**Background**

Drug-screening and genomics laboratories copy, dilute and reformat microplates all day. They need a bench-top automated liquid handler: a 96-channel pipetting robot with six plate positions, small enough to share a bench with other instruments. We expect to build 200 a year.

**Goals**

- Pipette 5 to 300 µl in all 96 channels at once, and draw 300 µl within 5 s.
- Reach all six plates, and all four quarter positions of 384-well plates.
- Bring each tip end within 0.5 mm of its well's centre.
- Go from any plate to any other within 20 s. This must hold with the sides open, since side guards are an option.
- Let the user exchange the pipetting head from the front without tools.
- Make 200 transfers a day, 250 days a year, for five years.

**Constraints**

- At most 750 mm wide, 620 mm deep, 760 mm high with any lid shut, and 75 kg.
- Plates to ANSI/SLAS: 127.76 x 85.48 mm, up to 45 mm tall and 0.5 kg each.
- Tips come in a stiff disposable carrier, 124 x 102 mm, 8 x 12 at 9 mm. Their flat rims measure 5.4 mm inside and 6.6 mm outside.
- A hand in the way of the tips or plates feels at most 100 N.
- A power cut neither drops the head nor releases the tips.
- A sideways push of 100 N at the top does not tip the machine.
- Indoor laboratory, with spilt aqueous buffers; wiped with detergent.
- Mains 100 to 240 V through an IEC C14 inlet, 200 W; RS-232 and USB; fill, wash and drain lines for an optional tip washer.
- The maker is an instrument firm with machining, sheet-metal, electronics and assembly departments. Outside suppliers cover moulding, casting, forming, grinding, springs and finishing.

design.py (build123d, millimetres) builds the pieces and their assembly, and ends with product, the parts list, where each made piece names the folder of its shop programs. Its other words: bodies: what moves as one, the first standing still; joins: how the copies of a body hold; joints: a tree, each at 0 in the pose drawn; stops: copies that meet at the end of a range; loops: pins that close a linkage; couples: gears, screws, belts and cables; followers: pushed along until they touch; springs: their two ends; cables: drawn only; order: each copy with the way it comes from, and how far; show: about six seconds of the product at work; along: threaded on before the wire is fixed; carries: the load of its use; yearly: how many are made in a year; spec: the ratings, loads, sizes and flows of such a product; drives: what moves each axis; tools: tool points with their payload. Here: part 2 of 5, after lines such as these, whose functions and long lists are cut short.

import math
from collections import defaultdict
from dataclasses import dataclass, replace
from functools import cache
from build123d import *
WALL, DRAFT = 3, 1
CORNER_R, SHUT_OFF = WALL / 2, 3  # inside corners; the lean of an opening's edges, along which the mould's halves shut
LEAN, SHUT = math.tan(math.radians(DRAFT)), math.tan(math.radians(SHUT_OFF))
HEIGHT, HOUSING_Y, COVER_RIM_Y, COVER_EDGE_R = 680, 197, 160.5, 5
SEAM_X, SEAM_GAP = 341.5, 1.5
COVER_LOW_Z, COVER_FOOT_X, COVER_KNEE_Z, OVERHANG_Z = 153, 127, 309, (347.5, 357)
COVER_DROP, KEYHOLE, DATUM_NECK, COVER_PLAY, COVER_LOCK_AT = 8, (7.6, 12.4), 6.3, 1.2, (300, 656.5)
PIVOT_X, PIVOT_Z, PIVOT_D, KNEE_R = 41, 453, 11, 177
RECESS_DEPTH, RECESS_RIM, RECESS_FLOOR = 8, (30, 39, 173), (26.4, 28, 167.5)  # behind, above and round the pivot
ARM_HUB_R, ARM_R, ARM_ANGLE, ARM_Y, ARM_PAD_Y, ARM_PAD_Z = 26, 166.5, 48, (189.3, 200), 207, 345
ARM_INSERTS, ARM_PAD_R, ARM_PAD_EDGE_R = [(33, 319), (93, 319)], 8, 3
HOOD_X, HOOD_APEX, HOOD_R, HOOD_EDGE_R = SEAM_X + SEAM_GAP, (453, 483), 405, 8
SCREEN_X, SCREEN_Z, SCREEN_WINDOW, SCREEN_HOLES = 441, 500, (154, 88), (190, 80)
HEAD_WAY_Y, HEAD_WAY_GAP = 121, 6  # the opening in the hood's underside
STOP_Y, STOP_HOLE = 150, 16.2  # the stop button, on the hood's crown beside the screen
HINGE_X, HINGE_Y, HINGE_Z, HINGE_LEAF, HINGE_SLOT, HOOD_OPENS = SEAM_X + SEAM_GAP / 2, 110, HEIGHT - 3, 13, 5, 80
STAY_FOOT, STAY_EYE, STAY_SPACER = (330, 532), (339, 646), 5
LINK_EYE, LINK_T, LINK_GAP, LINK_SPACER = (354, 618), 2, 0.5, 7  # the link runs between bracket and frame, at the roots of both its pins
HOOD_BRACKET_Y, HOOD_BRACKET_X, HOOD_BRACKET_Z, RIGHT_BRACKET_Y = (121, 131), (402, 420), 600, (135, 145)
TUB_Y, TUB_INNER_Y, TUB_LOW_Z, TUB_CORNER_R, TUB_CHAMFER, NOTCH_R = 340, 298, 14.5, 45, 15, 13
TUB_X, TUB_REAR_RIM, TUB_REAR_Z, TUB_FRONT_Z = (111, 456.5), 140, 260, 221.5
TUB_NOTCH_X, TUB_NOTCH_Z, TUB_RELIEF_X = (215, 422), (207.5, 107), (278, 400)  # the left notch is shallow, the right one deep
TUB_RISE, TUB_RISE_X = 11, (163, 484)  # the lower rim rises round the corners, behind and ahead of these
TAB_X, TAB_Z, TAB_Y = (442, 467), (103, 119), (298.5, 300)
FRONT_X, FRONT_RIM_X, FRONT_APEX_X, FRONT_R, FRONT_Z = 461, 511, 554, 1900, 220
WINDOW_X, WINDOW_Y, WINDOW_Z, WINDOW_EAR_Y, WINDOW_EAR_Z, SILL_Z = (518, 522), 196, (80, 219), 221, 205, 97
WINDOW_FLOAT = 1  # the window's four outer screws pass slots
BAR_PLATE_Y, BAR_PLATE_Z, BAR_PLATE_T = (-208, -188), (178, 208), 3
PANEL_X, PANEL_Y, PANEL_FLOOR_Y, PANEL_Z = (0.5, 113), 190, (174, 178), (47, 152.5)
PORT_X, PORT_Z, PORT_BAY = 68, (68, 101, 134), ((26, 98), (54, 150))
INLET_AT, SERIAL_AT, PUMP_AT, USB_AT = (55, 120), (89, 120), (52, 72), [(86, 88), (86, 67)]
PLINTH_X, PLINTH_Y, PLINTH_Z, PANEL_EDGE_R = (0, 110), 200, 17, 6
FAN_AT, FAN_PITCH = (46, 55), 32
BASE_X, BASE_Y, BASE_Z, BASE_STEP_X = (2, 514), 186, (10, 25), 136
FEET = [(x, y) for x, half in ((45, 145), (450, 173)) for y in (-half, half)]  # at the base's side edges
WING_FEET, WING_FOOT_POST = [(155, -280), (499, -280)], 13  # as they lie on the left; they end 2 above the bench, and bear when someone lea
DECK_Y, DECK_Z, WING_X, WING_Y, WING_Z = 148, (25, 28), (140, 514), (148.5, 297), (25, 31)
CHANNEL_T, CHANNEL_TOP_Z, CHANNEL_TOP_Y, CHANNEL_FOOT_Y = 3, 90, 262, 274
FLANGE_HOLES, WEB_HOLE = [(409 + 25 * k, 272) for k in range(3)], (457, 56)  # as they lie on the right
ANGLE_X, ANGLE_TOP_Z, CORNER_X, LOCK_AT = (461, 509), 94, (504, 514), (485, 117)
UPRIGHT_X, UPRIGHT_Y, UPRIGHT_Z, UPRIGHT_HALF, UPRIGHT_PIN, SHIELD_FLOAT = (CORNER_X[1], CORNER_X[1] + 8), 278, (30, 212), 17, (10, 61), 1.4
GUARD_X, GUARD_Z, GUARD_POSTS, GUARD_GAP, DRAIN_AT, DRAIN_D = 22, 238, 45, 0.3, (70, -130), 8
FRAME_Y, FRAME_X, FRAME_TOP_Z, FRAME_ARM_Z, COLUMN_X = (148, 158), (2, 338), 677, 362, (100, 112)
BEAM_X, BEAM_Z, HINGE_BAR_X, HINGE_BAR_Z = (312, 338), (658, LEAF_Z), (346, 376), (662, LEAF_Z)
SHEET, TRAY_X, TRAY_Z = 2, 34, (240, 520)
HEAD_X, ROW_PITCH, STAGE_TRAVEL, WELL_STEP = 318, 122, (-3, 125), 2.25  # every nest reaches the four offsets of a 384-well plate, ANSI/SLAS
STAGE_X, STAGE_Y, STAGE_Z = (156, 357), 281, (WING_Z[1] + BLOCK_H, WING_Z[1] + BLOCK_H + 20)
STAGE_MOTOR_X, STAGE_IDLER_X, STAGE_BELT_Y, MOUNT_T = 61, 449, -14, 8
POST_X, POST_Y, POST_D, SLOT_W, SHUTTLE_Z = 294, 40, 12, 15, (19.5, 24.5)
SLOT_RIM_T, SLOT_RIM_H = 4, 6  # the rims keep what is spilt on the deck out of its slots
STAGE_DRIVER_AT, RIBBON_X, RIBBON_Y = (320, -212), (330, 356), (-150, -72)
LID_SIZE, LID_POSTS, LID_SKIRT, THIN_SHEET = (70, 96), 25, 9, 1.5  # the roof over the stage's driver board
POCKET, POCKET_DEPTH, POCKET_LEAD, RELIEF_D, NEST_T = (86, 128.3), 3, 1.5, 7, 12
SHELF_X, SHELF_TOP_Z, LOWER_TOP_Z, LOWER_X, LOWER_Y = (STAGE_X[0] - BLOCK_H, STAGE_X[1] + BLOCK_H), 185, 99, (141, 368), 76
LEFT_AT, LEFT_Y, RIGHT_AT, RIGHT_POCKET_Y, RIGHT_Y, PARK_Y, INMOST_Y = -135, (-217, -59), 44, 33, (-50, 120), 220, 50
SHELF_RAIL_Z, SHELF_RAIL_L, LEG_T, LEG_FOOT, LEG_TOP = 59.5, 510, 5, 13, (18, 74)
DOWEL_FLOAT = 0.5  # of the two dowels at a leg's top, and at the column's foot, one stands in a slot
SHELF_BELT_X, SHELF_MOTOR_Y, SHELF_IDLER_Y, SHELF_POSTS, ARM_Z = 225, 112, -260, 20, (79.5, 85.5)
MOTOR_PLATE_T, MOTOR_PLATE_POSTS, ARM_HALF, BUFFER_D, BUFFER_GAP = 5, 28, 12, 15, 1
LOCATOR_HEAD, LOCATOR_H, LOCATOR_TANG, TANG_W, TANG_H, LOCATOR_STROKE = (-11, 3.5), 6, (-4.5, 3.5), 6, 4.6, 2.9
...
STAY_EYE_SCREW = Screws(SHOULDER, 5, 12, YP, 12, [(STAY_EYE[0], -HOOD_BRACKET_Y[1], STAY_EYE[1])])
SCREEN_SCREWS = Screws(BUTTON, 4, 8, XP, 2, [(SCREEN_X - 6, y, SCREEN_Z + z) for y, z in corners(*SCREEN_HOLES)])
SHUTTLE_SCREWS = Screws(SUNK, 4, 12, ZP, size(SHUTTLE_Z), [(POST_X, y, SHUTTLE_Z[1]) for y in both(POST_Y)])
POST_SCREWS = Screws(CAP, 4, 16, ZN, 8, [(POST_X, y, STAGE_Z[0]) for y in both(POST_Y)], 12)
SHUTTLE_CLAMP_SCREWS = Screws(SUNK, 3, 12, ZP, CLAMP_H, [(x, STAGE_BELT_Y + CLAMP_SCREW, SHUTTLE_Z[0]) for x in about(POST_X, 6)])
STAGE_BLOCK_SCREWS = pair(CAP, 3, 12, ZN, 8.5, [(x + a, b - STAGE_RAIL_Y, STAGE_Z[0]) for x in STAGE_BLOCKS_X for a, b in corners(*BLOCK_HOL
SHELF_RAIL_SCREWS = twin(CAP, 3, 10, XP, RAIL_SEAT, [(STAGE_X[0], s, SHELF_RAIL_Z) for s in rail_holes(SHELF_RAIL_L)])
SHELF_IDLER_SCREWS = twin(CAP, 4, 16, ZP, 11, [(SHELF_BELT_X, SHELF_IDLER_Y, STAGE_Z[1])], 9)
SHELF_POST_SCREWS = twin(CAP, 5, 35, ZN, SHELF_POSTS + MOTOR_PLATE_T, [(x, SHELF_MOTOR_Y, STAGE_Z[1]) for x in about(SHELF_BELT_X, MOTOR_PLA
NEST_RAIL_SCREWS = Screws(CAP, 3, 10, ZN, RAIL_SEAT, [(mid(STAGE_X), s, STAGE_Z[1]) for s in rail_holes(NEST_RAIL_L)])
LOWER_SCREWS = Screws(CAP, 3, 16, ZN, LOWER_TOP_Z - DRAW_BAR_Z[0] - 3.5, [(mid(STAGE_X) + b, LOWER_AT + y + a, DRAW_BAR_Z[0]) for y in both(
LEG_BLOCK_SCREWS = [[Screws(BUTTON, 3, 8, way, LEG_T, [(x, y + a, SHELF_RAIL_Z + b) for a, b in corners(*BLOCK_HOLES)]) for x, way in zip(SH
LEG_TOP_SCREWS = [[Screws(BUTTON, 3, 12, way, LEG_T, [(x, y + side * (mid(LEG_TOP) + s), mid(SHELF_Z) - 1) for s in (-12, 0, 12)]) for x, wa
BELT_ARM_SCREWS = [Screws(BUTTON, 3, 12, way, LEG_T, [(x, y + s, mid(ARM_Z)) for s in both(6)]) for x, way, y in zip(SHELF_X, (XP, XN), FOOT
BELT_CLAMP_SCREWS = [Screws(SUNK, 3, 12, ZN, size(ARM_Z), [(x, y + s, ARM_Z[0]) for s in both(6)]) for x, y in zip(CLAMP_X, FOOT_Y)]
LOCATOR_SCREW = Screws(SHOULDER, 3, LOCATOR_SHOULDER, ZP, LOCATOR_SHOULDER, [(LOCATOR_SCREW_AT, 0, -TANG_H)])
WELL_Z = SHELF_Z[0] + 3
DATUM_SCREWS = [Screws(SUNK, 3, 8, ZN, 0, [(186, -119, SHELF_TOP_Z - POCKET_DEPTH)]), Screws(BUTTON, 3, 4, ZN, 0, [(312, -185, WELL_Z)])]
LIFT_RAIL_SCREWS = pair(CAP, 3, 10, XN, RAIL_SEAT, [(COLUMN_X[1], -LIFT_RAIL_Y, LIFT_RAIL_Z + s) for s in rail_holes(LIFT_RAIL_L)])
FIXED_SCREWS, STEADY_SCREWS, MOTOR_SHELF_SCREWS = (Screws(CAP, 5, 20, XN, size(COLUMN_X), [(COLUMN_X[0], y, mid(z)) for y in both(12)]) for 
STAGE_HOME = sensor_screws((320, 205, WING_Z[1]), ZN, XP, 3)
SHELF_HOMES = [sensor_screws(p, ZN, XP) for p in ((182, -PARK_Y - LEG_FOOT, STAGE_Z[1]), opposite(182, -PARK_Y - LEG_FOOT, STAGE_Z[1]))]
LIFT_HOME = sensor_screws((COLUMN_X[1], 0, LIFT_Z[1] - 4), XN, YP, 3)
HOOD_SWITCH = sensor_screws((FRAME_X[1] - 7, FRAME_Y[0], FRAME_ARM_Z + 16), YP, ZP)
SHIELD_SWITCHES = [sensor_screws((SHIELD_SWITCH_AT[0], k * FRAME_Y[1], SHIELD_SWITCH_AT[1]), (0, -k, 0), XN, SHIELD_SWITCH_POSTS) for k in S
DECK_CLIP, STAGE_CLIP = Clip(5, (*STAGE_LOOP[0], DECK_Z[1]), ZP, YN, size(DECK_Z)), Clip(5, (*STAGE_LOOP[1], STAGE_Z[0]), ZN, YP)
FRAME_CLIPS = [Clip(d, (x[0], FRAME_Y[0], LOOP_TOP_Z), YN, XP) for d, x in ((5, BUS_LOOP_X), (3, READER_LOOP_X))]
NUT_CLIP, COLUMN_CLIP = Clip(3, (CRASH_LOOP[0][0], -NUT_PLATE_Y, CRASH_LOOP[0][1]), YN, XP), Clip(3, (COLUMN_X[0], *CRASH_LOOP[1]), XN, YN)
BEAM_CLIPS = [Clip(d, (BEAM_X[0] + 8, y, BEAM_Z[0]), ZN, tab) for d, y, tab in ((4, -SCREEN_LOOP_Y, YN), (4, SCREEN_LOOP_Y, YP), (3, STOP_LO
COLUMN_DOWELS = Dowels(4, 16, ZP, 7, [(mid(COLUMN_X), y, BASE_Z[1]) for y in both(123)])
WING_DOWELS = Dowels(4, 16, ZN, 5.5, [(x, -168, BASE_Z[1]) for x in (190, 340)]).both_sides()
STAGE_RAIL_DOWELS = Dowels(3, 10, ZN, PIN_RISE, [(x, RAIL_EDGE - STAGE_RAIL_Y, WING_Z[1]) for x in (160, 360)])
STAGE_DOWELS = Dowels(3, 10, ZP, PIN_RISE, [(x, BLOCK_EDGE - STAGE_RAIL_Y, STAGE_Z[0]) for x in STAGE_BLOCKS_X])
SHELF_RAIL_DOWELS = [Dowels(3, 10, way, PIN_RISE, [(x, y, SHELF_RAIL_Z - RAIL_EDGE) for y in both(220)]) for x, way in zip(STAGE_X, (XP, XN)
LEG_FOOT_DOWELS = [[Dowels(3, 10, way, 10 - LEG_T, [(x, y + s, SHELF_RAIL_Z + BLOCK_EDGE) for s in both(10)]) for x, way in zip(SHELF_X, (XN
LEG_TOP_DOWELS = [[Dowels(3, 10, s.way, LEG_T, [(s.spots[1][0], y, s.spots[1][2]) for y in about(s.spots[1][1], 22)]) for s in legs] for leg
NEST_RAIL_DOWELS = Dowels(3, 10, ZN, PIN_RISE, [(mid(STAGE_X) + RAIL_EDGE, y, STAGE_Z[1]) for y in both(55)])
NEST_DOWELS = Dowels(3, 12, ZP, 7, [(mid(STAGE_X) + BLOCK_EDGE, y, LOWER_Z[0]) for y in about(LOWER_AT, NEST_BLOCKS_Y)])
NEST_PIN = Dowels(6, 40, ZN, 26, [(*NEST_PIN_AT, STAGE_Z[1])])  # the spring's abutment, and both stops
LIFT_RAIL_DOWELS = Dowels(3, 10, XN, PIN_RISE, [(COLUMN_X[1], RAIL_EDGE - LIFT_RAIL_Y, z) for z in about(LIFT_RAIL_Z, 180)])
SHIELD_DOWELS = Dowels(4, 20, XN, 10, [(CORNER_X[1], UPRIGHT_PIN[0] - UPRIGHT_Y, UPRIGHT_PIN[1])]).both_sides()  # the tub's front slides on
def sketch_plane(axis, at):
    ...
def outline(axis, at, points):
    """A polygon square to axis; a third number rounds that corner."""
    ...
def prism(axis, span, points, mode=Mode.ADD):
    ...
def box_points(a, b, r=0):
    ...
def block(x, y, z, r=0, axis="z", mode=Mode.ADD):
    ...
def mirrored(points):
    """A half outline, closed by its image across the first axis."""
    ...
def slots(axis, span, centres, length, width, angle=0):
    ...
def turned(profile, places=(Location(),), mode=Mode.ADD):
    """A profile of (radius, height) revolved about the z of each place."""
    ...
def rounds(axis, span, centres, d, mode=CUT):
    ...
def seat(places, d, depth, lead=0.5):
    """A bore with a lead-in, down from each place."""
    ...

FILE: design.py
def clear(*patterns):
    """Clearance holes with their counterbores or countersinks."""
    for s in patterns:
        r = CLEARANCE[s.d] / 2
        if s.kind == SUNK:
            head = [(r, r - 1.125 * s.d), (1.125 * s.d, 0), (0, 0)]
        else:
            head = [(r, 0), (COUNTERBORE[s.d] / 2, 0), (COUNTERBORE[s.d] / 2, s.sunk), (0, s.sunk)] if s.sunk else [(r, 0), (0, 0)]
        turned([(0, -s.grip), (r, -s.grip), *head], s.seats(), CUT)


def tapped(places, d, depth):
    core, floor = (d - PITCH[d]) / 2, depth + 2.5 * PITCH[d]
    turned([(0, 0), (d / 2, 0), (d / 2, -depth), (core, -depth), (core, -floor), (0, -floor - core * math.tan(math.radians(20)))], places, CUT)


def tap(*patterns, through=0):
    for s in patterns:
        if through:
            turned([(0, 0), (s.d / 2, 0), (s.d / 2, -through), (0, -through)], s.seats(0), CUT)
        else:
            tapped(s.seats(0), s.d, math.ceil((SHOULDER_THREAD[s.d] if s.kind == SHOULDER else s.length - s.grip) + 1.5 * PITCH[s.d]))


def ream(*patterns, through=0, slip=False):
    """The holes that dowels are pressed into; slip: those of the piece that they locate."""
    for p in patterns:
        r, core = (p.d + (DOWEL_FIT if slip else -DOWEL_FIT)) / 2, (p.d - REAMING_STOCK) / 2
        depth = through or (p.proud if slip else p.length - p.proud) + 0.5
        end = [(0, -depth)] if through else [(core, -depth), (core, -depth - 0.5), (0, -depth - 0.5 - core * math.tan(math.radians(20)))]
        turned([(0, 0), (r, 0), (r, -depth), *end], [at * Rot(180 * slip, 0, 0) for at in p.seats()], CUT)


def bosses(pattern, skin, room):
    """Cored bosses for heat-set inserts, from the spots down to the shell's wall."""
    r, depth, slope = (pattern.d + 1) / 2, 8.3, math.tan(math.radians(0.6))
    for spot in pattern.seats(0):
        way = Axis(spot.position, pattern.way)
        deep = max((p - spot.position).dot(way.direction) for p, _ in room.find_intersection_points(way))
        cone = Solid.make_cone(r + 2.2, r + 2.2 + slope * (deep + 12), deep + 12, Plane(spot.position, z_dir=pattern.way))
        add(cone & skin)
        floor = max(deep - 1, depth + 0.2)
        core = [(r - 0.3, -depth), (r - 0.3 - slope * (floor - depth), -floor)] if floor > depth + 1.7 else [(r, -floor)]
        turned([(0, 0), (r, 0), (r, -depth), *core, (0, -floor)], [spot], CUT)


def drafted(sketch, way, depth, angle=DRAFT):
    face = sketch.faces()[0]
    return Solid.extrude_taper(face if face.normal_at().dot(Vector(way)) > 0 else -face, Vector(way) * depth, angle)


def eased(solid, where, hollow=False):
    """Rounds the sharp outside edges whose middles lie where; hollow: the inside ones."""
    normals = defaultdict(list)
    for face in solid.faces():
        for edge in face.edges().filter_by(lambda e: e.length > 0.01 and where(e @ 0.5)):
            normals[edge].append(face.normal_at(edge @ 0.5))
    sharp = {edge: n[0] - n[-1] for edge, n in normals.items() if n[0].get_angle(n[-1]) > 15}
    return solid.fillet(CORNER_R, [edge for edge, way in sharp.items() if solid.is_inside(edge @ 0.5 + way * 0.05) == hollow])


def bent(axis, span, path, t):
    """Sheet folded square along path, its outer face, which turns left at each bend; inner radius t."""
    ways = [(Vector(b) - Vector(a)).normalized() for a, b in zip(path, path[1:])]
    inward = [Vector(-w.Y, w.X) for w in ways]
    shifts = [inward[0], *(a + b for a, b in zip(inward, inward[1:])), inward[-1]]
    inner = [tuple(Vector(p) + s * t)[:2] for p, s in zip(path, shifts)]
    bend = lambda points, r: [points[0], *((*p, r) for p in points[1:-1]), points[-1]]
    prism(axis, span, bend(path, 2 * t) + bend(inner, t)[::-1])


def flipped(part):
    with BuildPart() as other:
        mirror(part, about=Plane.XZ)
    return other.part


# ---------------------------------------------------------------- moulded covers; a skin is the solid body, inset from the outer face
def recess_outline(y, behind, above, r, grow):
    with BuildSketch(sketch_plane("y", y)) as shape:
        with Locations((PIVOT_X - behind - grow, PIVOT_Z + above + grow)):
            Rectangle(2 * r, 2 * r, align=(Align.MIN, Align.MAX))
        with BuildSketch(mode=Mode.PRIVATE) as disc:
            Circle(r + grow)
        add(disc.sketch.rotate(Axis.Z, 135).translate((PIVOT_X, PIVOT_Z)), mode=Mode.INTERSECT)
        for near, radius in (((0, HEIGHT), behind - 3), ((SEAM_X, PIVOT_Z), above / 2), ((0, 0), behind - 5)):
            fillet(shape.vertices().sort_by_distance((*near, 0))[0], radius + grow)
    return shape.sketch.faces()[0].outer_wire()


@cache
def side_cover_skin(inset=0):
    knee = [(PIVOT_X + math.sqrt(KNEE_R**2 - (PIVOT_Z - z) ** 2), z) for z in (OVERHANG_Z[0], COVER_KNEE_Z)]
    with BuildSketch(sketch_plane("y", -COVER_RIM_Y)) as rim:
        with BuildLine():
            Polyline(knee[1], (COVER_FOOT_X, COVER_LOW_Z), (0, COVER_LOW_Z), (0, HEIGHT), (SEAM_X, HEIGHT), (SEAM_X, OVERHANG_Z[1]), knee[0])
            RadiusArc(*knee, KNEE_R)
        make_face()
        if inset:
            offset(amount=-inset, kind=Kind.INTERSECTION)
    skin = drafted(rim.sketch, YN, HOUSING_Y - COVER_RIM_Y - inset)
    face = skin.faces().sort_by(Axis.Y)[0]
    soft = [e for e in face.edges() if e.center().Z > HEIGHT - 10 or e.center().X < 10]
    skin = skin.fillet(COVER_EDGE_R - inset, soft)
    wires = [recess_outline(inset - HOUSING_Y - 0.01, *RECESS_RIM, inset * 0.5), recess_outline(inset + RECESS_DEPTH - HOUSING_Y, *RECESS_FLOOR, inset * 0.5)]
    recess = Solid.make_loft(wires, ruled=True)
    return (skin - (recess if inset else eased(recess, lambda p: p.Y > RECESS_DEPTH - HOUSING_Y - 1))).solid()


def hinge_slot():
    """The hood's top edge swings into it."""
    ends = (-HOUSING_Y - 1, 1 - COVER_RIM_Y)
    with BuildPart() as slot:
        loft([outline("y", y, box_points(about(SEAM_X, w), about(HEIGHT, w))) for y, w in zip(ends, (HINGE_SLOT, HINGE_SLOT + size(ends) * SHUT))], ruled=True)
    return slot.part


@cache
def make_left_cover():
    with BuildPart() as cover:
        add(side_cover_skin())
        add(eased(side_cover_skin(WALL), lambda p: p.Y < -COVER_RIM_Y - 1), mode=CUT)
        bosses(COVER_STUDS[0], side_cover_skin(1) + Solid.make_box(SEAM_X, 5, HEIGHT, Plane((0, -COVER_RIM_Y - 1, 0))), side_cover_skin(WALL))
        rounds("y", (-HOUSING_Y, -COVER_RIM_Y), [(PIVOT_X, PIVOT_Z)], PIVOT_D + 0.6)
        add(hinge_slot(), mode=CUT)
    return cover.part


def make_right_cover():
    return flipped(make_left_cover())


@cache
def arm_skin(inset=0):
    hub, a = ARM_HUB_R - inset, math.radians(ARM_ANGLE)
    apex = (PIVOT_X - hub, PIVOT_Z + hub * (1 + math.sin(a)) / math.cos(a))
    with BuildSketch(sketch_plane("y", -ARM_Y[0])) as rim:
        Polygon(apex, (apex[0], 0), (apex[0] + 4 * ARM_R * math.cos(a), apex[1] - 4 * ARM_R * math.sin(a)), align=None)
        with Locations((PIVOT_X, PIVOT_Z)):
            Circle(ARM_R - inset, mode=Mode.INTERSECT)
        for near, r in ((apex, ARM_HUB_R), ((0, 0), 22), ((SEAM_X, ARM_PAD_Z), 15)):
            fillet(rim.vertices().sort_by_distance((*near, 0))[0], r - inset)
    step, face_y, pad_y = ARM_PAD_Z - inset, inset - ARM_Y[1], inset - ARM_PAD_Y
    with BuildPart() as skin:
        add(drafted(rim.sketch, YN, ARM_PAD_Y - ARM_Y[0] - inset))
        prism("x", (0, SEAM_X), [(face_y, HEIGHT), (face_y, step + 1), (pad_y - 7, step - 1), (pad_y - 7, HEIGHT)], CUT)
        fillet(skin.edges().sort_by_distance((apex[0], mid((face_y, pad_y)), step + 0.5))[0], ARM_PAD_R - inset)
        if not inset:
            face = skin.faces().filter_by(Axis.Y).sort_by(Axis.Y)[1]
            fillet([e for e in face.edges() if e.center().Z > step + 1.5], 3)
            edge, top = pad_y - 0.1, step + 0.1  # the pad's upper edge is blended
            prism("x", (0, SEAM_X), [(edge + 4, top + 1), (edge, top, ARM_PAD_EDGE_R), (edge, top - 4), (edge - 2, top - 4), (edge - 2, top + 3), (edge + 4, top + 3)], CUT)
    return skin.part.solid()


@cache
def make_left_arm():
    with BuildPart() as arm:
        add(arm_skin())
        room = eased(arm_skin(WALL), lambda p: p.Y < WALL - ARM_Y[1] - 1)  # behind the pad
        add(eased(room, lambda p: WALL - ARM_Y[1] - 1 < p.Y < -ARM_Y[0] - 1), mode=CUT)
        deep = ARM_Y[1] - WALL + ARM_SCREWS[0].spots[0][1]
        turned([(2.5, 0), (PIVOT_D / 2, 0), (PIVOT_D / 2 + 0.12, -deep - 1), (0, -deep - 1), (0, -deep + 1), (2.5, -deep + 1)], ARM_SCREWS[0].seats(0))
        faces = [place((x, -ARM_PAD_Y, z), YN) for x, z in ARM_INSERTS]
        turned([(0, -1), (4.9, -1), (4.7, -9), (0, -9)], faces)
        turned([(0, 0), (2.5, 0), (2.5, -9), (0, -9)], faces, CUT)
    return arm.part


def make_right_arm():
    return flipped(make_left_arm())


@cache
def hood_skin(inset=0):
    reach, half = 130, HOUSING_Y - inset
    fall = reach * LEAN
    with BuildSketch(sketch_plane("y", -HOUSING_Y - 5)) as side:
        Polygon((HOOD_X, OVERHANG_Z[1] + inset), (HOOD_X + reach, OVERHANG_Z[1] + inset + 2 * fall), (HOOD_X + reach, HEIGHT - inset - fall), (HOOD_X, HEIGHT - inset), align=None)
        with BuildSketch(mode=Mode.PRIVATE) as crown:
            Circle(HOOD_R - inset)
        add(crown.sketch.rotate(Axis.Z, 180).translate((HOOD_APEX[0] - HOOD_R, HOOD_APEX[1])), mode=Mode.INTERSECT)
        for z, r in ((HEIGHT, 10), (OVERHANG_Z[1], 24)):
            fillet(side.vertices().sort_by_distance((HOOD_APEX[0] - 30, z, 0))[0], r - inset)
    with BuildPart() as skin:
        extrude(side.sketch, amount=2 * HOUSING_Y + 10, dir=YP)
        prism("z", (0, HEIGHT + 5), mirrored([(HOOD_X - 1, -half), (HOOD_X + reach, 1.5 * fall - half)]), Mode.INTERSECT)
        fillet([e for e in skin.edges() if abs(e.center().Y) > half - 10 and e.center().X > HOOD_X + 1], HOOD_EDGE_R - inset)
        w, h = SCREEN_WINDOW[0] / 2 + 4 + inset / 2, SCREEN_WINDOW[1] / 2 + 4 + inset / 2  # the screen's bay
        bay = [outline("x", SCREEN_X + WALL - inset + k, box_points(both(w + k / 2), about(SCREEN_Z, h + k / 2), 4 + (inset + k) / 2)) for k in (0, 16)]
        loft(bay, ruled=True, mode=CUT)
    return eased(skin.part.solid(), lambda p: p.X > SCREEN_X - 1, hollow=not inset)


def hood_ways():
    """The openings for the head and for the hinges."""
    x0, x1 = HOOD_X - 1, HEAD_SPAN[1] + STRIP_T + BOW_H + HEAD_WAY_GAP
    flare, under = (x1 - x0) * SHUT, OVERHANG_Z[1] + 1
    with BuildPart() as ways:
        prism("z", about(OVERHANG_Z[1], 10), mirrored([(x0, -HEAD_WAY_Y - flare), (x1, -HEAD_WAY_Y, 8)]))
        prism("y", both(HOUSING_Y), [(x0, under - flare), (x1 + 1, under + SHUT), (x1 + 1, HEIGHT), (x0, HEIGHT)], Mode.INTERSECT)
        loft([outline("x", x, box_points(both(COVER_RIM_Y - k), about(HEIGHT, 6 - k))) for x, k in ((x0, 0), (HINGE_X + 4, 0.5))], ruled=True)
    return ways.part


def make_hood():
    with BuildPart() as hood:
        add(hood_skin())
        add(hood_skin(WALL), mode=CUT)
        for pattern in (HINGE_BAR_SCREWS, BRACKET_FOOT_SCREWS, SCREEN_SCREWS):
            bosses(pattern, hood_skin(1), hood_skin(WALL))
        block(about(SCREEN_X, 5), both(SCREEN_WINDOW[0] / 2), about(SCREEN_Z, SCREEN_WINDOW[1] / 2), 2, "x", CUT)
        rounds("x", about(HOOD_APEX[0], 8), [(STOP_Y, HOOD_APEX[1])], STOP_HOLE)
        add(hood_ways(), mode=CUT)
    return hood.part


def notch(span, floor, grow=0):
    return [(span[0] - grow, HEIGHT), (span[0] - grow, floor - grow, NOTCH_R + grow), (span[1] + grow, floor - grow, NOTCH_R + grow), (span[1] + grow, HEIGHT)]


@cache
def tub_end_bounds():
    """The lower and the front edge lean away from the outer face."""
    rim_y, (x0, x1), low = HOUSING_Y + 0.5, TUB_X, TUB_LOW_Z
    bottom = [(x0 - 5, low + TUB_RISE + 2), (TUB_RISE_X[0], low), (TUB_RELIEF_X[0], low), (TUB_RELIEF_X[0] + 3, low + 3), (TUB_RELIEF_X[1] - 3, low + 3), (TUB_RELIEF_X[1], low), (x1, low)]
    with BuildSketch(sketch_plane("y", -rim_y)) as rim:
        Polygon(*bottom, (x1, TUB_REAR_Z), (x0 - 5, TUB_REAR_Z), align=None)
        offset(amount=(TUB_Y - rim_y) * SHUT, kind=Kind.INTERSECTION)
    return drafted(rim.sketch, YN, TUB_Y - rim_y + 1, SHUT_OFF)


def tub_end_way():
    """What is open behind the rim."""
    inner, end = -TUB_INNER_Y - 2, TUB_X[1] + 20
    with BuildPart() as way:
        prism("z", (CHANNEL_TOP_Z + 4, HEIGHT), [(TUB_REAR_RIM, inner, 8), (end, -TUB_INNER_Y), (end, -COVER_RIM_Y), (TUB_REAR_RIM + (inner + COVER_RIM_Y) * SHUT, -COVER_RIM_Y)])
    return way.part


@cache
def tub_end_skin(notch_z, inset=0):
    rim_y, (x0, x1) = HOUSING_Y + 0.5, TUB_X
    bottom = [(x0 - 5, 0), (x1 + 12, 0)]
    n0, n1, floor, r = TUB_NOTCH_X[0] + 2 - inset, TUB_NOTCH_X[1] - 2 + inset, notch_z - inset, NOTCH_R - 2 + inset
    rim = outline("y", -rim_y, [*bottom, (bottom[-1][0], TUB_FRONT_Z - inset), (n1, TUB_FRONT_Z - inset), (n1, floor, r - inset), (n0, floor, r), (n0, TUB_REAR_Z - inset), (x0 - 5, TUB_REAR_Z - inset)])
    with BuildPart() as skin:
        add(drafted(rim, YN, TUB_Y - rim_y + 1))
        corner_x = x0 + inset + LEAN * (TUB_Y - inset - rim_y)
        prism("z", (-5, HEIGHT), [(corner_x, inset - TUB_Y, TUB_CORNER_R - inset), (x1 + 20, inset - TUB_Y), (x1 + 20, 0), (x0 + inset - LEAN * rim_y, 0)], Mode.INTERSECT)
        shift = inset * math.sqrt(2)
        loft([outline("y", TUB_CHAMFER - TUB_Y - k + shift, notch(TUB_NOTCH_X, notch_z - 2.2, k)) for k in (-4, TUB_CHAMFER + 6)], ruled=True, mode=CUT)
        if not inset:
            add(tub_end_bounds(), mode=Mode.INTERSECT)
    return skin.part.solid()


def tub_end(notch_z, *patterns):
    """Drawn for the left side."""
    with BuildPart() as end:
        add(tub_end_skin(notch_z))
        add(eased(tub_end_skin(notch_z, WALL), lambda p: p.Y < -HOUSING_Y - 1 and p.Z > TUB_LOW_Z and p.X < TUB_X[1]), mode=CUT)
        add(tub_end_way(), mode=CUT)
        for pattern in patterns:
            bosses(pattern, tub_end_skin(notch_z, 1), tub_end_skin(notch_z, WALL))
    return end.part


def make_left_tub_end():
    return tub_end(TUB_NOTCH_Z[0], TUB_SCREWS[0])


def make_right_tub_end():
    return flipped(tub_end(TUB_NOTCH_Z[1], TUB_SCREWS[0], pair(**vars(TAB_SCREW))[1]))

def make_seam_tab():
    with BuildPart() as tab:
        block(TAB_X, TAB_Y, TAB_Z, 1.5, "y")
        clear(TAB_SCREW)
    return tab.part


def tub_front_rim(inset):
    half, top, gap = TUB_Y - inset, FRONT_Z - inset, WINDOW_Y + inset
    sill = [(gap, top), (gap, SILL_Z - inset, NOTCH_R + inset), (-gap, SILL_Z - inset, NOTCH_R + inset), (-gap, top)]
    return outline("x", FRONT_X, [(-half - 5, 0), (half + 5, 0), (half + 5, top), *sill, (-half - 5, top)])


@cache
def tub_front_skin(inset=0):
    half, rim = TUB_Y - inset, tub_front_rim(inset)
    with BuildSketch(Plane.XY.offset(-5)) as plan:
        Polygon(*mirrored([(FRONT_X + k, LEAN * k - half) for k in (-30, 170)]), align=None)
        with BuildSketch(mode=Mode.PRIVATE) as bow:
            Circle(FRONT_R - inset)
        add(bow.sketch.rotate(Axis.Z, 180).translate((FRONT_APEX_X - FRONT_R, 0)), mode=Mode.INTERSECT)
        fillet(plan.vertices().sort_by(Axis.X)[2:], TUB_CORNER_R - inset)
    with BuildPart() as skin:
        add(drafted(rim, XP, FRONT_APEX_X - FRONT_X + 2))
        extrude(plan.sketch, amount=HEIGHT, mode=Mode.INTERSECT)
        if not inset:
            low, (x0, x1, x2, x3) = TUB_LOW_Z - 0.5, (FRONT_X - 1, TUB_RISE_X[1], TUB_RISE_X[1] + TUB_CORNER_R, FRONT_APEX_X + 5)
            edge = [(x0, low), (x1, low + (x1 - x0) * SHUT), (x2, low + TUB_RISE), (x3, low + TUB_RISE + (x3 - x2) * SHUT)]
            prism("y", both(TUB_Y + 5), [*edge, (x3, -1), (x0, -1)], CUT)
        start = WINDOW_X[1] + 7 - inset * math.sqrt(2)
        loft([outline("x", start + k, notch(both(WINDOW_Y + 1.2), SILL_Z - 1.2, k)) for k in (-4, 34)], ruled=True, mode=CUT)
    return skin.part.solid()


def tub_front_way():
    """What is open behind the posts and the window."""
    x0, x1, rim, ear = FRONT_X - 1, FRONT_RIM_X - 2, 1 - TUB_INNER_Y, -WINDOW_EAR_Y - 1
    half = [(x0, rim - (x1 - x0) * SHUT), (x1, rim, 9), (FRONT_RIM_X, ear - (WINDOW_X[1] - FRONT_RIM_X) * SHUT), (WINDOW_X[1], ear)]
    with BuildPart() as way:
        prism("z", (SILL_Z - 15, HEIGHT), mirrored(half))
    return way.part


def make_tub_front():
    with BuildPart() as front:
        add(tub_front_skin())
        add(eased(tub_front_skin(WALL), lambda p: p.X > FRONT_X + 1 and p.Z > TUB_LOW_Z), mode=CUT)
        add(tub_front_way(), mode=CUT)
        for pattern in (*UPRIGHT_SCREWS, WINDOW_SCREWS):
            bosses(pattern, tub_front_skin(1), tub_front_skin(WALL))
    return front.part


def make_upright():
    """Drawn for the left side; its screws have wide holes, and are tightened with the tub's front lined up."""
    with BuildPart() as upright:
        (y, z), pin = UPRIGHT_PIN, SHIELD_DOWELS[0].d + 0.1
        block(UPRIGHT_X, about(-UPRIGHT_Y, UPRIGHT_HALF), UPRIGHT_Z, 4, "x")
        rounds("x", UPRIGHT_X, [(y - UPRIGHT_Y, z)], pin)
        slots("x", UPRIGHT_X, [(-y - UPRIGHT_Y, z)], pin + 2 * SHIELD_FLOAT, pin)
        clear(replace(UPRIGHT_SCREWS[0], d=5))
        tap(SHIELD_SCREWS[0], through=size(UPRIGHT_X))
    return upright.part


def make_window():
    with BuildPart() as window:
        half = [(WINDOW_EAR_Y, SILL_Z + 13, 3), (WINDOW_EAR_Y, WINDOW_EAR_Z - 1, 3), (WINDOW_Y + 3, WINDOW_EAR_Z - 1), (WINDOW_Y + 3, WINDOW_Z[1], 1)]
        half = [(WINDOW_Y + 3, WINDOW_Z[0], 3), *half]
        prism("x", WINDOW_X, half + [(-p[0], *p[1:]) for p in reversed(half)])
        hole, spots = CLEARANCE[WINDOW_SCREWS.d], [s[1:] for s in WINDOW_SCREWS.spots]
        rounds("x", WINDOW_X, [(y, z) for y, z in spots if z < SILL_Z], hole)
        slots("x", WINDOW_X, [(y, z) for y, z in spots if z > SILL_Z], hole + 2 * WINDOW_FLOAT, hole)
    return window.part


def window_bar(*patterns):
    """Drawn for the left side."""
    with BuildPart() as bar:
        block((FRONT_RIM_X, WINDOW_X[0]), left((WINDOW_Y - 10, WINDOW_EAR_Y)), (SILL_Z, WINDOW_Z[1]))
        block(WINDOW_X, left((WINDOW_Y + 4, WINDOW_EAR_Y)), (WINDOW_EAR_Z, WINDOW_Z[1]))
        clear(WINDOW_SCREWS)
        tap(*patterns, through=WINDOW_X[0] - FRONT_RIM_X)
    return bar.part


def make_left_window_bar():
    return window_bar(BAR_PLATE_SCREWS)


def make_right_window_bar():
    return flipped(window_bar())


def make_bar_plate():
    with BuildPart() as plate:
        block((FRONT_RIM_X - BAR_PLATE_T, FRONT_RIM_X), BAR_PLATE_Y, BAR_PLATE_Z, 1.5, "x")
        clear(BAR_PLATE_SCREWS)
    return plate.part


def make_sill_bar():
    with BuildPart() as bar:
        block((FRONT_RIM_X, WINDOW_X[0]), both(WINDOW_Y), (WINDOW_Z[0], SILL_Z - 0.5))
        clear(WINDOW_SCREWS)
        tap(SILL_EARTH)
    return bar.part


# ---------------------------------------------------------------- base, column and panels
def make_base():
    with BuildPart() as base:
        prism("z", BASE_Z, mirrored([(BASE_X[0], -FRAME_Y[1]), (BASE_STEP_X, -FRAME_Y[1], 10), (BASE_STEP_X, -BASE_Y, 10), (BASE_X[1], -BASE_Y, 10)]))
        lane, bay, run = about(STAGE_BELT_Y, 14), both(POST_Y + 14), (POST_X - 22, POST_X + STAGE_TRAVEL[1] + 20)
        x0, x1 = STAGE_MOTOR_X - 15, STAGE_IDLER_X + 15
        window = [(x0, lane[0]), (run[0], lane[0]), (run[0], bay[0]), (run[1], bay[0]), (run[1], lane[0]), (x1, lane[0]), (x1, lane[1]), (run[1], lane[1]), (run[1], bay[1]), (run[0], bay[1]), (run[0], lane[1]), (x0, lane[1])]
        prism("z", BASE_Z, [(*p, 9) for p in window], CUT)
        clear(*WING_SCREWS, *FRAME_FOOT_SCREWS, COLUMN_FOOT_SCREWS)
        tap(DECK_SCREWS, MOUNT_SCREWS, LOCK_SCREW, DECK_CLIP.screw, BELLY_SCREWS, through=size(BASE_Z))
        rounds("z", BASE_Z, FEET, 6)
        rounds("z", BASE_Z, [DRAIN_AT], DRAIN_D)
        ream(*WING_DOWELS)
        (datum, other), slip = COLUMN_DOWELS.spots, COLUMN_DOWELS.d + DOWEL_FIT
        ream(replace(COLUMN_DOWELS, spots=[datum]), slip=True)
        slots("z", (BASE_Z[1] - COLUMN_DOWELS.proud - 0.5, BASE_Z[1]), [other[:2]], slip + 2 * DOWEL_FLOAT, slip, 90)
    return base.part


def make_belly_plate():
    with BuildPart() as plate:
        prism("z", (BASE_Z[0] - 1.5, BASE_Z[0]), mirrored([(10, -40, 5), (110, -72, 5), (480, -72, 5)]))
        clear(BELLY_SCREWS)
        rounds("z", (BASE_Z[0] - 1.5, BASE_Z[0]), [(POST_X + mid(STAGE_TRAVEL), 0)], DRAIN_D)
    return plate.part


def make_deck():
    with BuildPart() as deck:
        block((COLUMN_X[1] + 0.5, BASE_X[1]), both(DECK_Y), DECK_Z, 2)
        slots("z", DECK_Z, [(POST_X + mid(STAGE_TRAVEL), y) for y in both(POST_Y)], size(STAGE_TRAVEL) + POST_D + 2 * OVERTRAVEL, SLOT_W)
        clear(DECK_SCREWS, STAGE_IDLER_SCREW, LOCK_SCREW, DECK_CLIP.screw)
    return deck.part


def make_slot_rim():
    """Glued round a slot of the deck, with 0.5 to spare on each side."""
    with BuildPart() as rim:
        length, width, z = size(STAGE_TRAVEL) + POST_D + 2 * OVERTRAVEL + 1, SLOT_W + 1, (0, SLOT_RIM_H)
        block(both(length / 2 + SLOT_RIM_T), both(width / 2 + SLOT_RIM_T), z, 10)
        slots("z", z, [(0, 0)], length, width)
    return rim.part


def make_wing():
    with BuildPart() as wing:
        block(WING_X, left(WING_Y), WING_Z, 2)
        rounds("z", WING_Z, WING_FEET, 6)
        clear(CHANNEL_SCREWS[0], ANGLE_SCREWS[0], ANGLE_EARTH)
        rounds("z", WING_Z, [(x, -y) for x, y, _ in STAGE_HOME.spots], STAGE_HOME.d)
        tap(WING_SCREWS[0], STAGE_RAIL_SCREWS[0], through=size(WING_Z))
        ream(WING_DOWELS[0], through=size(WING_Z), slip=True)
        ream(STAGE_RAIL_DOWELS, through=size(WING_Z))
    return wing.part


def make_side_channel():
    with BuildPart() as channel:
        bent("x", WING_X, CHANNEL_FOLD, CHANNEL_T)
        rounds("z", (WING_Z[1], ANGLE_Z), [s[:2] for s in CHANNEL_SCREWS[0].spots], CLINCH_HOLE)
        rounds("z", (WING_Z[1], ANGLE_Z), WING_FEET, 7)  # the outer feet's studs end in these
        clear(TUB_SCREWS[0])
        rounds("y", (-WING_Y[1], -CHANNEL_WALL_Y), [(x, z) for s, _, z in CORNER_SCREWS[0].spots for x in (s, 2 * CHANNEL_X - s)], CLEARANCE[4])
        top = CORNER_TOP_SCREWS[0]
        clear(top, replace(top, spots=[(2 * CHANNEL_X - x, y, z) for x, y, z in top.spots]))
        rounds("z", about(CHANNEL_TOP_Z, CHANNEL_T), [(2 * CHANNEL_X - x, -y) for x, y in FLANGE_HOLES], 2.5)
        rounds("y", (-WING_Y[1], -CHANNEL_WALL_Y), [(2 * CHANNEL_X - WEB_HOLE[0], WEB_HOLE[1])], CLEARANCE[4])
    return channel.part


def make_front_angle():
    with BuildPart() as angle:
        bent("y", both(CHANNEL_FOOT_Y - 4), ANGLE_FOLD, CHANNEL_T)
        for y in (left((CHANNEL_TOP_Y - 3, TUB_Y)), (CHANNEL_TOP_Y - 3, TUB_Y)):
            block((ANGLE_X[1] - 3 * CHANNEL_T, ANGLE_X[1]), y, (WING_Z[1], ANGLE_TOP_Z), mode=CUT)
        rounds("z", (WING_Z[1], ANGLE_Z), [s.spots[0][:2] for s in ANGLE_SCREWS], CLINCH_HOLE)
        clear(LOCK_SCREW, ANGLE_EARTH)
    return angle.part


def make_corner_block():
    with BuildPart() as corner:
        y, z = left((CHANNEL_TOP_Y, CHANNEL_WALL_Y)), (ANGLE_Z + CHANNEL_T, CHANNEL_TOP_Z - CHANNEL_T)
        prism("x", CORNER_X, [(y[0], z[0]), (y[1], z[0]), (y[1], z[1]), (y[0], z[1], CHANNEL_T + 1)])
        slots("x", CORNER_X, [s[1:] for s in SHIELD_SCREWS[0].spots], 6.2 + 2 * SHIELD_FLOAT, 6.2)
        tap(CORNER_SCREWS[0], CORNER_TOP_SCREWS[0])
        ream(SHIELD_DOWELS[0], through=size(CORNER_X))
        rounds("y", about(-CHANNEL_TOP_Y, 5), [s[::2] for s in CORNER_SCREWS[0].spots], 5.5)
    return corner.part


def make_side_frame():
    with BuildPart() as frame:
        y = left(FRAME_Y)
        prism("y", y, [(FRAME_X[0], BASE_Z[1]), (COLUMN_X[1], BASE_Z[1]), (COLUMN_X[1], FRAME_ARM_Z, 12), (FRAME_X[1], FRAME_ARM_Z, 4), (FRAME_X[1], FRAME_TOP_Z), (FRAME_X[0], FRAME_TOP_Z)])
        block((COLUMN_X[1] + 8, FRAME_X[1] - 30), y, (FRAME_ARM_Z + 36, FRAME_TOP_Z - 44), 12, "y", CUT)
        block(PORT_BAY[0], y, PORT_BAY[1], 9, "y", CUT)
        clear(COLUMN_SCREWS[0], PLINTH_SCREWS[0], BEAM_SCREWS[0])
        (wide, eye), studs = KEYHOLE, COVER_STUDS[0]
        for (x, _, z), neck, play in zip(studs.spots, (DATUM_NECK, wide, wide, wide), (0, 0, COVER_PLAY, COVER_PLAY)):  # the upper studs carry the cover
            ends = (z - (studs.d + 1) / 2 - play, z + COVER_DROP + neck / 2)
            slots("y", y, [(x, mid(ends))], size(ends), neck, 90)
        rounds("y", y, [(x, z + COVER_DROP) for x, _, z in studs.spots], eye)
        tap(COVER_LOCKS[0], through=FRAME_TOP_Z - COVER_LOCK_AT[1] - COVER_DROP)
        rounds("y", y, [FRAME_CABLE_HOLE], 7)
        tap(FRAME_FOOT_SCREWS[0], REAR_SCREWS[0], TOP_SCREWS[0])
        tap(PANEL_SCREWS[0], TRAY_SCREWS[0], STAY_FOOT_SCREW, SHIELD_SWITCHES[0], GUARD_SCREWS, through=size(FRAME_Y))
        for pattern in (HOOD_SWITCH, *(clip.screw for clip in FRAME_CLIPS)):  # used on the right
            rounds("y", y, [s[::2] for s in pattern.spots], pattern.d)
    return frame.part


def make_column_plate():
    with BuildPart() as plate:
        block(COLUMN_X, both(FRAME_Y[0]), (BASE_Z[1], BEAM_Z[0]))
        block(COLUMN_X, both(BRACKET_Y), (NUT_Z[0] + LIFT_TRAVEL[0] - OVERTRAVEL, NUT_Z[1] + LIFT_TRAVEL[1] + OVERTRAVEL), 9, "x", CUT)
        slots("x", COLUMN_X, [STAGE_CABLE_HOLE, LIFT_CABLE_HOLE], 50, 14)
        rounds("x", COLUMN_X, TUBE_HOLES, 7)
        clear(FIXED_SCREWS, STEADY_SCREWS, MOTOR_SHELF_SCREWS)
        tap(COLUMN_FOOT_SCREWS, *COLUMN_SCREWS)
        tap(*LIFT_RAIL_SCREWS, TUBE_BLOCK_SCREWS, LIFT_HOME, COLUMN_CLIP.screw, through=size(COLUMN_X))
        ream(COLUMN_DOWELS, LIFT_RAIL_DOWELS)
    return plate.part


def make_tube_block():
    with BuildPart() as tubes:
        y, z = TUBE_HOLES[1]
        block((COLUMN_X[1], COLUMN_X[1] + 15), about(y, 17), about(z, 16), 3, "x")
        rounds("x", (COLUMN_X[1], COLUMN_X[1] + 15), TUBE_HOLES, 6.2)
        clear(TUBE_BLOCK_SCREWS)
    return tubes.part


def make_splash_guard():
    with BuildPart() as guard:
        bent("z", (BASE_Z[1] + GUARD_GAP, GUARD_Z), GUARD_FOLD, THIN_SHEET)
        clear(GUARD_SCREWS)
    return guard.part


def make_plinth():
    with BuildPart() as plinth:
        block(PLINTH_X, (-PLINTH_Y, -FRAME_Y[1]), (PLINTH_Z, PANEL_Z[0]))
        chamfer(plinth.edges().filter_by(Axis.X).group_by(Axis.Z)[-1].sort_by(Axis.Y)[0], PLINTH_Y - PANEL_Y)
        holes = [(x, z) for s, _, z in PLINTH_SCREWS[0].spots for x in (s, sum(PLINTH_X) - s)]
        tapped([place((x, -FRAME_Y[1], z), YP) for x, z in holes], 5, 12)
    return plinth.part


def panel(side, floor, bay):
    """The blank of a panel under a side cover: a sunken field outside, a pocket behind it."""
    x0, x1 = bay
    y = side * PANEL_Y
    field = [(x0, y, PANEL_EDGE_R), (x0, side * floor), (x1, side * floor), (x1, y, PANEL_EDGE_R)]
    prism("z", PANEL_Z, [(PANEL_X[0], side * FRAME_Y[1]), (PANEL_X[0], y), *field, (PANEL_X[1], y), (PANEL_X[1], side * FRAME_Y[1])])
    block(PORT_BAY[0], sorted((side * FRAME_Y[1], side * PANEL_FLOOR_Y[0])), (PORT_BAY[1][0] - 2, PORT_BAY[1][1] - 1), 7, "y", CUT)
    clear(PANEL_SCREWS[side > 0])


def make_port_panel():
    with BuildPart() as ports:
        panel(-1, PANEL_FLOOR_Y[1], (32, 94))
        rounds("y", left(PANEL_FLOOR_Y), [(PORT_X, z) for z in PORT_Z], 12.7)
    return ports.part


def make_connector_panel():
    with BuildPart() as sockets:
        panel(1, PANEL_FLOOR_Y[1], (24, 97))
        for (x, z), w, h in ((INLET_AT, 27.5, 47.5), (SERIAL_AT, 11, 19.5), (PUMP_AT, 27.5, 11)):  # IEC 60320 C14, DE-9 and DA-15 cut-outs
            block(about(x, w / 2), PANEL_FLOOR_Y, about(z, h / 2), 2, "y", CUT)
        rounds("y", PANEL_FLOOR_Y, USB_AT, 12.7)
        tap(INLET_SCREWS, SOCKET_SCREWS, through=size(PANEL_FLOOR_Y))
        clear(PANEL_EARTH)
    return sockets.part


def make_top_panel():
    with BuildPart() as top:
        z = (FRAME_TOP_Z, HEIGHT)
        block((FRAME_X[0] + 0.3, FRAME_X[1] + 0.5), both(COVER_RIM_Y - 0.5), z, 1)
        rounds("z", z, [FAN_AT], 37)
        clear(*TOP_SCREWS, *COVER_LOCKS, FAN_SCREWS)
    return top.part


def make_rear_panel():
    with BuildPart() as rear:
        half = [(FRAME_Y[1] - 0.3, BASE_Z[0]), (FRAME_Y[1] - 0.3, COVER_LOW_Z), (FRAME_Y[1] + SHEET, COVER_LOW_Z), (FRAME_Y[1] + SHEET, HEIGHT, 4)]
        prism("x", (0, SHEET), half + [(-p[0], *p[1:]) for p in reversed(half)])
        slots("x", (0, SHEET), [(y, 300 + 14 * k) for y in both(70) for k in range(13)], 90, 4)
        clear(*REAR_SCREWS, REAR_EARTH)
    return rear.part


def make_board_tray():
    with BuildPart() as tray:
        bent("z", TRAY_Z, TRAY_FOLD, SHEET)
        clear(SUPPLY_SCREWS, TRAY_EARTH, *TRAY_SCREWS)
        rounds("x", (TRAY_X, TRAY_X + SHEET), [s[1:] for s in CONTROLLER_SCREWS.spots + COLUMN_DRIVER_SCREWS.spots], STANDOFF_HOLE)
    return tray.part


def make_front_beam():
    with BuildPart() as beam:
        block(BEAM_X, both(FRAME_Y[0]), BEAM_Z)
        tap(*BEAM_SCREWS, FIXED_LEAF_SCREWS, *(clip.screw for clip in BEAM_CLIPS))
    return beam.part


def make_hinge_bar():
    with BuildPart() as bar:
        block(HINGE_BAR_X, both(FRAME_Y[1] - 6), HINGE_BAR_Z)
        clear(HINGE_BAR_SCREWS, *BRACKET_TOP_SCREWS)
        tap(HOOD_LEAF_SCREWS, through=size(HINGE_BAR_Z))
    return bar.part


def make_hood_bracket():
    with BuildPart() as holder:
        y, (x, z), (x0, x1), foot = left(HOOD_BRACKET_Y), STAY_EYE, HOOD_BRACKET_X, HOOD_BRACKET_Z
        eye = [(HINGE_BAR_X[0] + 2, HINGE_BAR_Z[0]), (x - 8, z + 7, 6), (x - 8, z - 9, 6), (LINK_EYE[0] - 7, LINK_EYE[1] - 8, 6)]
        prism("y", y, [*eye, (x0, LINK_EYE[1] - 8, 6), (x0, foot - 8), (x1, foot - 8), (x1, foot + 14, 6), (HINGE_BAR_X[1], z + 3, 6), (HINGE_BAR_X[1], HINGE_BAR_Z[0])])
        clear(BRACKET_FOOT_SCREWS)
        tap(BRACKET_TOP_SCREWS[0])
        rounds("y", y, [STAY_EYE, LINK_EYE], STAY_EYE_SCREW.d)  # M5: the gas spring's on the left, the link's on the right
    return holder.part


def swung(point, angle):
    x, z, a = point[0] - HINGE_X, point[1] - HINGE_Z, math.radians(angle)
    return HINGE_X + x * math.cos(a) - z * math.sin(a), HINGE_Z + x * math.sin(a) + z * math.cos(a)


STAY_SHUT, STAY_OPEN = (math.dist(STAY_FOOT, swung(STAY_EYE, a)) for a in (0, HOOD_OPENS))
LINK_SHUT, LINK_OPEN = (math.dist(STAY_FOOT, swung(LINK_EYE, a)) for a in (0, HOOD_OPENS))


def make_check_link():
    """Its eye lies at the origin; the far end of its slot meets the frame's pin when the hood is open."""
    with BuildPart() as link:
        z, pin, slot = (0, LINK_T), 6, 6.3
        near, far = LINK_SHUT - 2, LINK_OPEN + pin / 2 - slot / 2
        block((-8, far + 9), both(7), z, 6)
        rounds("z", z, [(0, 0)], slot)
        slots("z", z, [(mid((near, far)), 0)], far - near + slot, slot)
    return link.part


# ---------------------------------------------------------------- stage and shelves
def make_motor_mount():
    with BuildPart() as mount:
        z = (BASE_Z[1], STAGE_MOTOR_AT[2])
        block(about(STAGE_MOTOR_X, 32), about(STAGE_BELT_Y, 47), z, 4)
        seat([place(STAGE_MOTOR_AT)], 38.2, MOUNT_T)  # NEMA 23 pilot
        slots("z", z, [s[:2] for s in MOUNT_SCREWS.spots], 11, 5.5)
        tap(STAGE_MOTOR_SCREWS, through=MOUNT_T)
    return mount.part


def make_motor_plate():
    with BuildPart() as plate:
        z = (0, MOTOR_PLATE_T)
        block(both(MOTOR_PLATE_POSTS + 8), both(21), z, 4)
        rounds("z", z, [(0, 0)], 22.3)  # NEMA 17 pilot
        rounds("z", z, NEMA17, CLEARANCE[3])
        slots("z", z, [(x, 0) for x in both(MOTOR_PLATE_POSTS)], 10.5, 5.5, 90)
    return plate.part

def make_shuttle():
    with BuildPart() as shuttle:
        block(about(POST_X, 14), both(POST_Y + 9), SHUTTLE_Z, 5)
        clear(SHUTTLE_SCREWS)
        tap(SHUTTLE_CLAMP_SCREWS, through=size(SHUTTLE_Z))
    return shuttle.part


POST_L = STAGE_Z[0] - SHUTTLE_Z[1]


def make_drive_post():
    with BuildPart() as post:
        Cylinder(POST_D / 2, POST_L, align=(Align.CENTER, Align.CENTER, Align.MIN))
        chamfer(post.edges().filter_by(GeomType.CIRCLE), 0.5)
        Hole(2)  # M4
    return post.part


def make_stage_plate():
    with BuildPart() as plate:
        block(STAGE_X, both(STAGE_Y), STAGE_Z, 4)
        for x, y in (((175, 312), (150, 222)), ((175, 275), (-212, -145)), ((178, 232), (-40, 36))):
            block(x, y, STAGE_Z, 12, mode=CUT)
        slots("z", STAGE_Z, [STAGE_FEED_HOLE], 30, 14)
        clear(POST_SCREWS, *STAGE_BLOCK_SCREWS, *SHELF_IDLER_SCREWS)
        tap(*SHELF_RAIL_SCREWS, *SHELF_POST_SCREWS, NEST_RAIL_SCREWS, *SHELF_HOMES, STAGE_DRIVER_SCREWS, STAGE_CLIP.screw)
        ream(STAGE_DOWELS, *SHELF_RAIL_DOWELS, NEST_RAIL_DOWELS, NEST_PIN)
        tapped([place(p, XN if p[0] == STAGE_X[0] else XP) for p in STAGE_BUFFERS], 4, 12)
    return plate.part


def make_driver_lid():
    with BuildPart() as lid:
        bent("y", about(STAGE_DRIVER_AT[1], LID_SIZE[1] / 2), LID_FOLD, THIN_SHEET)
        clear(STAGE_DRIVER_SCREWS)
    return lid.part


@cache
def locator_way():
    """What is cut from a nest for its locator: the recess, the slot that ends the stroke, and room for the screw's head."""
    with BuildPart() as way:
        centre, web = [(LOCATOR_SCREW_AT - LOCATOR_STROKE / 2, 0)], (LOCATOR_PLAY - TANG_H - LOCATOR_SHOULDER, -TANG_H - LOCATOR_PLAY)
        block(LOCATOR_RECESS, both((TANG_W + LOCATOR_PLAY) / 2), (web[1], 0), 1.6)
        for span, length, width in ((web, LOCATOR_SHOULDER, LOCATOR_SHOULDER), ((-NEST_T, web[0]), 8, 7)):
            with BuildSketch(Plane.XY.offset(span[0])):
                with Locations(*centre):
                    SlotOverall(length + LOCATOR_STROKE, width + LOCATOR_PLAY)
            extrude(amount=size(span))
    return way.part


def pockets(nest, y, top, locators, channels=()):
    """Two microplate pockets with a lead-in and relieved corners, the finger channels that cross them, and their locators' ways."""
    z = (top - POCKET_DEPTH, top)
    for x in ROWS_X:
        block(about(x, POCKET[0] / 2), about(y, POCKET[1] / 2), z, mode=CUT)
    chamfer([e for wire in nest.faces().sort_by(Axis.Z)[-1].inner_wires() for e in wire.edges()], POCKET_LEAD)
    rounds("z", z, [(x + a, y + b) for x in ROWS_X for a, b in corners(*POCKET)], RELIEF_D)  # the standard's corners may be as sharp as R1.6
    for x in channels:
        block(x, about(y, 25), z, mode=CUT)
    add([locator_way().moved(at) for at in locators], mode=CUT)


def make_lower_nests():
    with BuildPart() as nests:
        block(LOWER_X, about(LOWER_AT, LOWER_Y), LOWER_Z, 4)
        pockets(nests, LOWER_AT, LOWER_TOP_Z, LOCATORS[2], [ROWS_X])
        x, y, w = NEST_PIN_AT[0], (NEST_PIN_AT[1] - 5, NEST_SPRING_Y[1]), NEST_SPRING["outer"] + 0.4
        z = (LOWER_Z[0], LOWER_Z[0] + w)
        slots("z", z, [(x, mid(y))], size(y), w, 90)  # the spring's tunnel, with a flat seat at its end
        slots("z", z, [(x, y[1] - w / 2)], 2 * w + 1, w)
        clear(LOWER_SCREWS)
        ream(NEST_DOWELS)
    return nests.part


def make_draw_bar():
    """It lies between the lower nests and their carriages; the left belt arm meets its finger."""
    with BuildPart() as bar:
        (x0, x1), x2, y = DRAW_BAR_X, mid(STAGE_X) + 24, about(LOWER_AT, NEST_BLOCKS_Y + 16)
        finger = LOWER_AT + WELL_STEP - PARK_Y - LEG_FOOT - ARM_HALF
        prism("z", DRAW_BAR_Z, [(FINGER_X, finger - FINGER_W, 2), (x1, finger - FINGER_W, 2), (x1, y[0], 4), (x2, y[0], 2), (x2, y[1], 2), (x0, y[1], 2), (x0, finger, 4), (FINGER_X, finger, 2)])
        slots("z", DRAW_BAR_Z, [(NEST_PIN_AT[0], NEST_PIN_AT[1] + LOWER_STROKE / 2)], NEST_PIN.d + LOWER_STROKE, NEST_PIN.d + 0.4, 90)
        rounds("z", DRAW_BAR_Z, [s[:2] for s in NEST_DOWELS.spots], CLEARANCE[3])
        clear(LOWER_SCREWS)
    return bar.part


def make_left_shelf():
    with BuildPart() as shelf:
        block(SHELF_X, LEFT_Y, SHELF_Z)
        pockets(shelf, LEFT_AT, SHELF_TOP_Z, LOCATORS[0], [(ROWS_X[0], SHELF_X[1])])
        x, y = about(HEAD_X, 37), about(LEFT_AT, 57)
        well = [(x[0], y[0], 6), (x[1], y[0], 6), (x[1], y[1], 12), (x[0], y[1], 6), (x[0], LEFT_AT + 12, 2), (x[0] - 24, LEFT_AT + 12, 6), (x[0] - 24, LEFT_AT - 22, 6), (x[0], LEFT_AT - 22, 2)]
        prism("z", (WELL_Z, SHELF_TOP_Z), well, CUT)
        rounds("z", (WELL_Z - 2, WELL_Z), [(HEAD_X, y) for y in (-92, -169)], 2.5)  # blind: the well holds what is spilt in it
        rounds("z", (SHELF_TOP_Z - 2, SHELF_TOP_Z), [(265, -205)], 2.5)
        slots("z", (SHELF_TOP_Z - 2, SHELF_TOP_Z), [(SHELF_X[1] - 5.5, y) for y in (-96, -176)], 8, 5.5)
        turned([(0, 0), (3.375, 0), (1.5, -1.875), (1.5, -NEST_T), (0, -NEST_T)], DATUM_SCREWS[0].seats(), CUT)
        tap(DATUM_SCREWS[1], through=NEST_T)
        tap(*LEG_TOP_SCREWS[0])
        ream(*LEG_TOP_DOWELS[0])
    return shelf.part


def make_right_shelf():
    with BuildPart() as shelf:
        gap = about(mid(ROWS_X), 10)
        prism("z", SHELF_Z, [(SHELF_X[0], RIGHT_Y[0]), (SHELF_X[1], RIGHT_Y[0]), (SHELF_X[1], RIGHT_Y[1]), (gap[1], RIGHT_Y[1], 4), (gap[1], 31, 6), (gap[0], 31, 6), (gap[0], RIGHT_Y[1], 4), (SHELF_X[0], RIGHT_Y[1])])
        pockets(shelf, RIGHT_POCKET_Y, SHELF_TOP_Z, LOCATORS[1], [(HEAD_X, SHELF_X[1])])
        tap(*LEG_TOP_SCREWS[1])
        ream(*LEG_TOP_DOWELS[1])
    return shelf.part


def make_locator():
    """The pocket's corner lies at the origin, the nest's top on z = 0; the nose points along x."""
    with BuildPart() as locator:
        prism("z", (0, LOCATOR_H), mirrored([(LOCATOR_HEAD[0], -6.5, 4), (LOCATOR_HEAD[1], -4, 3.2)]))
        chamfer(locator.faces().sort_by(Axis.Z)[-1].edges(), 2.5)
        block(LOCATOR_TANG, both(TANG_W / 2), (-TANG_H, 0), 2)
        rounds("x", (LOCATOR_TANG[0], LOCATOR_TANG[0] + SPRING_SEAT), [(0, -TANG_H / 2)], LOCATOR_SPRING["outer"] + 0.2)
        tapped(LOCATOR_SCREW.seats(0), LOCATOR_SCREW.d, SHOULDER_THREAD[LOCATOR_SCREW.d] + 1)
    return locator.part


def make_spring(sizes):
    return make_sleeve(sizes["outer"] - 2 * sizes["wire"], sizes["outer"], sizes["fitted_length"])


def make_leg():
    """In the frame of its shelf: x outward, y up."""
    with BuildPart() as leg:
        z, foot, top = (0, LEG_T), about(LEG_FOOT, 16), SHELF_TOP_Z - 1
        prism("z", z, [(foot[0], SHELF_RAIL_Z - 17, 2), (foot[1], SHELF_RAIL_Z - 17, 2), (foot[1], 112, 10), (LEG_TOP[1], 160, 10), (LEG_TOP[1], top, 2), (LEG_TOP[0], top, 2), (LEG_TOP[0], 160, 10), (foot[0], 135, 10)])
        holes = lambda *patterns: [(y - RIGHT_AT, h) for s in patterns for _, y, h in s.spots]
        rounds("z", z, holes(LEG_BLOCK_SCREWS[1][0], LEG_TOP_SCREWS[1][0], BELT_ARM_SCREWS[1]), CLEARANCE[3])
        foot_pins, top_pins = LEG_FOOT_DOWELS[1][0], LEG_TOP_DOWELS[1][0]
        (inner, outer), slip = holes(top_pins), top_pins.d + DOWEL_FIT
        rounds("z", z, holes(foot_pins), foot_pins.d - DOWEL_FIT)
        rounds("z", z, [inner], slip)
        slots("z", z, [outer], slip + 2 * DOWEL_FLOAT, slip)
    return leg.part


def make_belt_arm():
    with BuildPart() as arm:
        y = about(FOOT_Y[0], ARM_HALF)
        prism("z", ARM_Z, [(SHELF_X[0], y[0]), (SHELF_BELT_X + 4, y[0], 3), (SHELF_BELT_X + 4, y[1], 3), (SHELF_X[0], y[1])])
        clear(BELT_CLAMP_SCREWS[0])
        tap(BELT_ARM_SCREWS[0])
    return arm.part
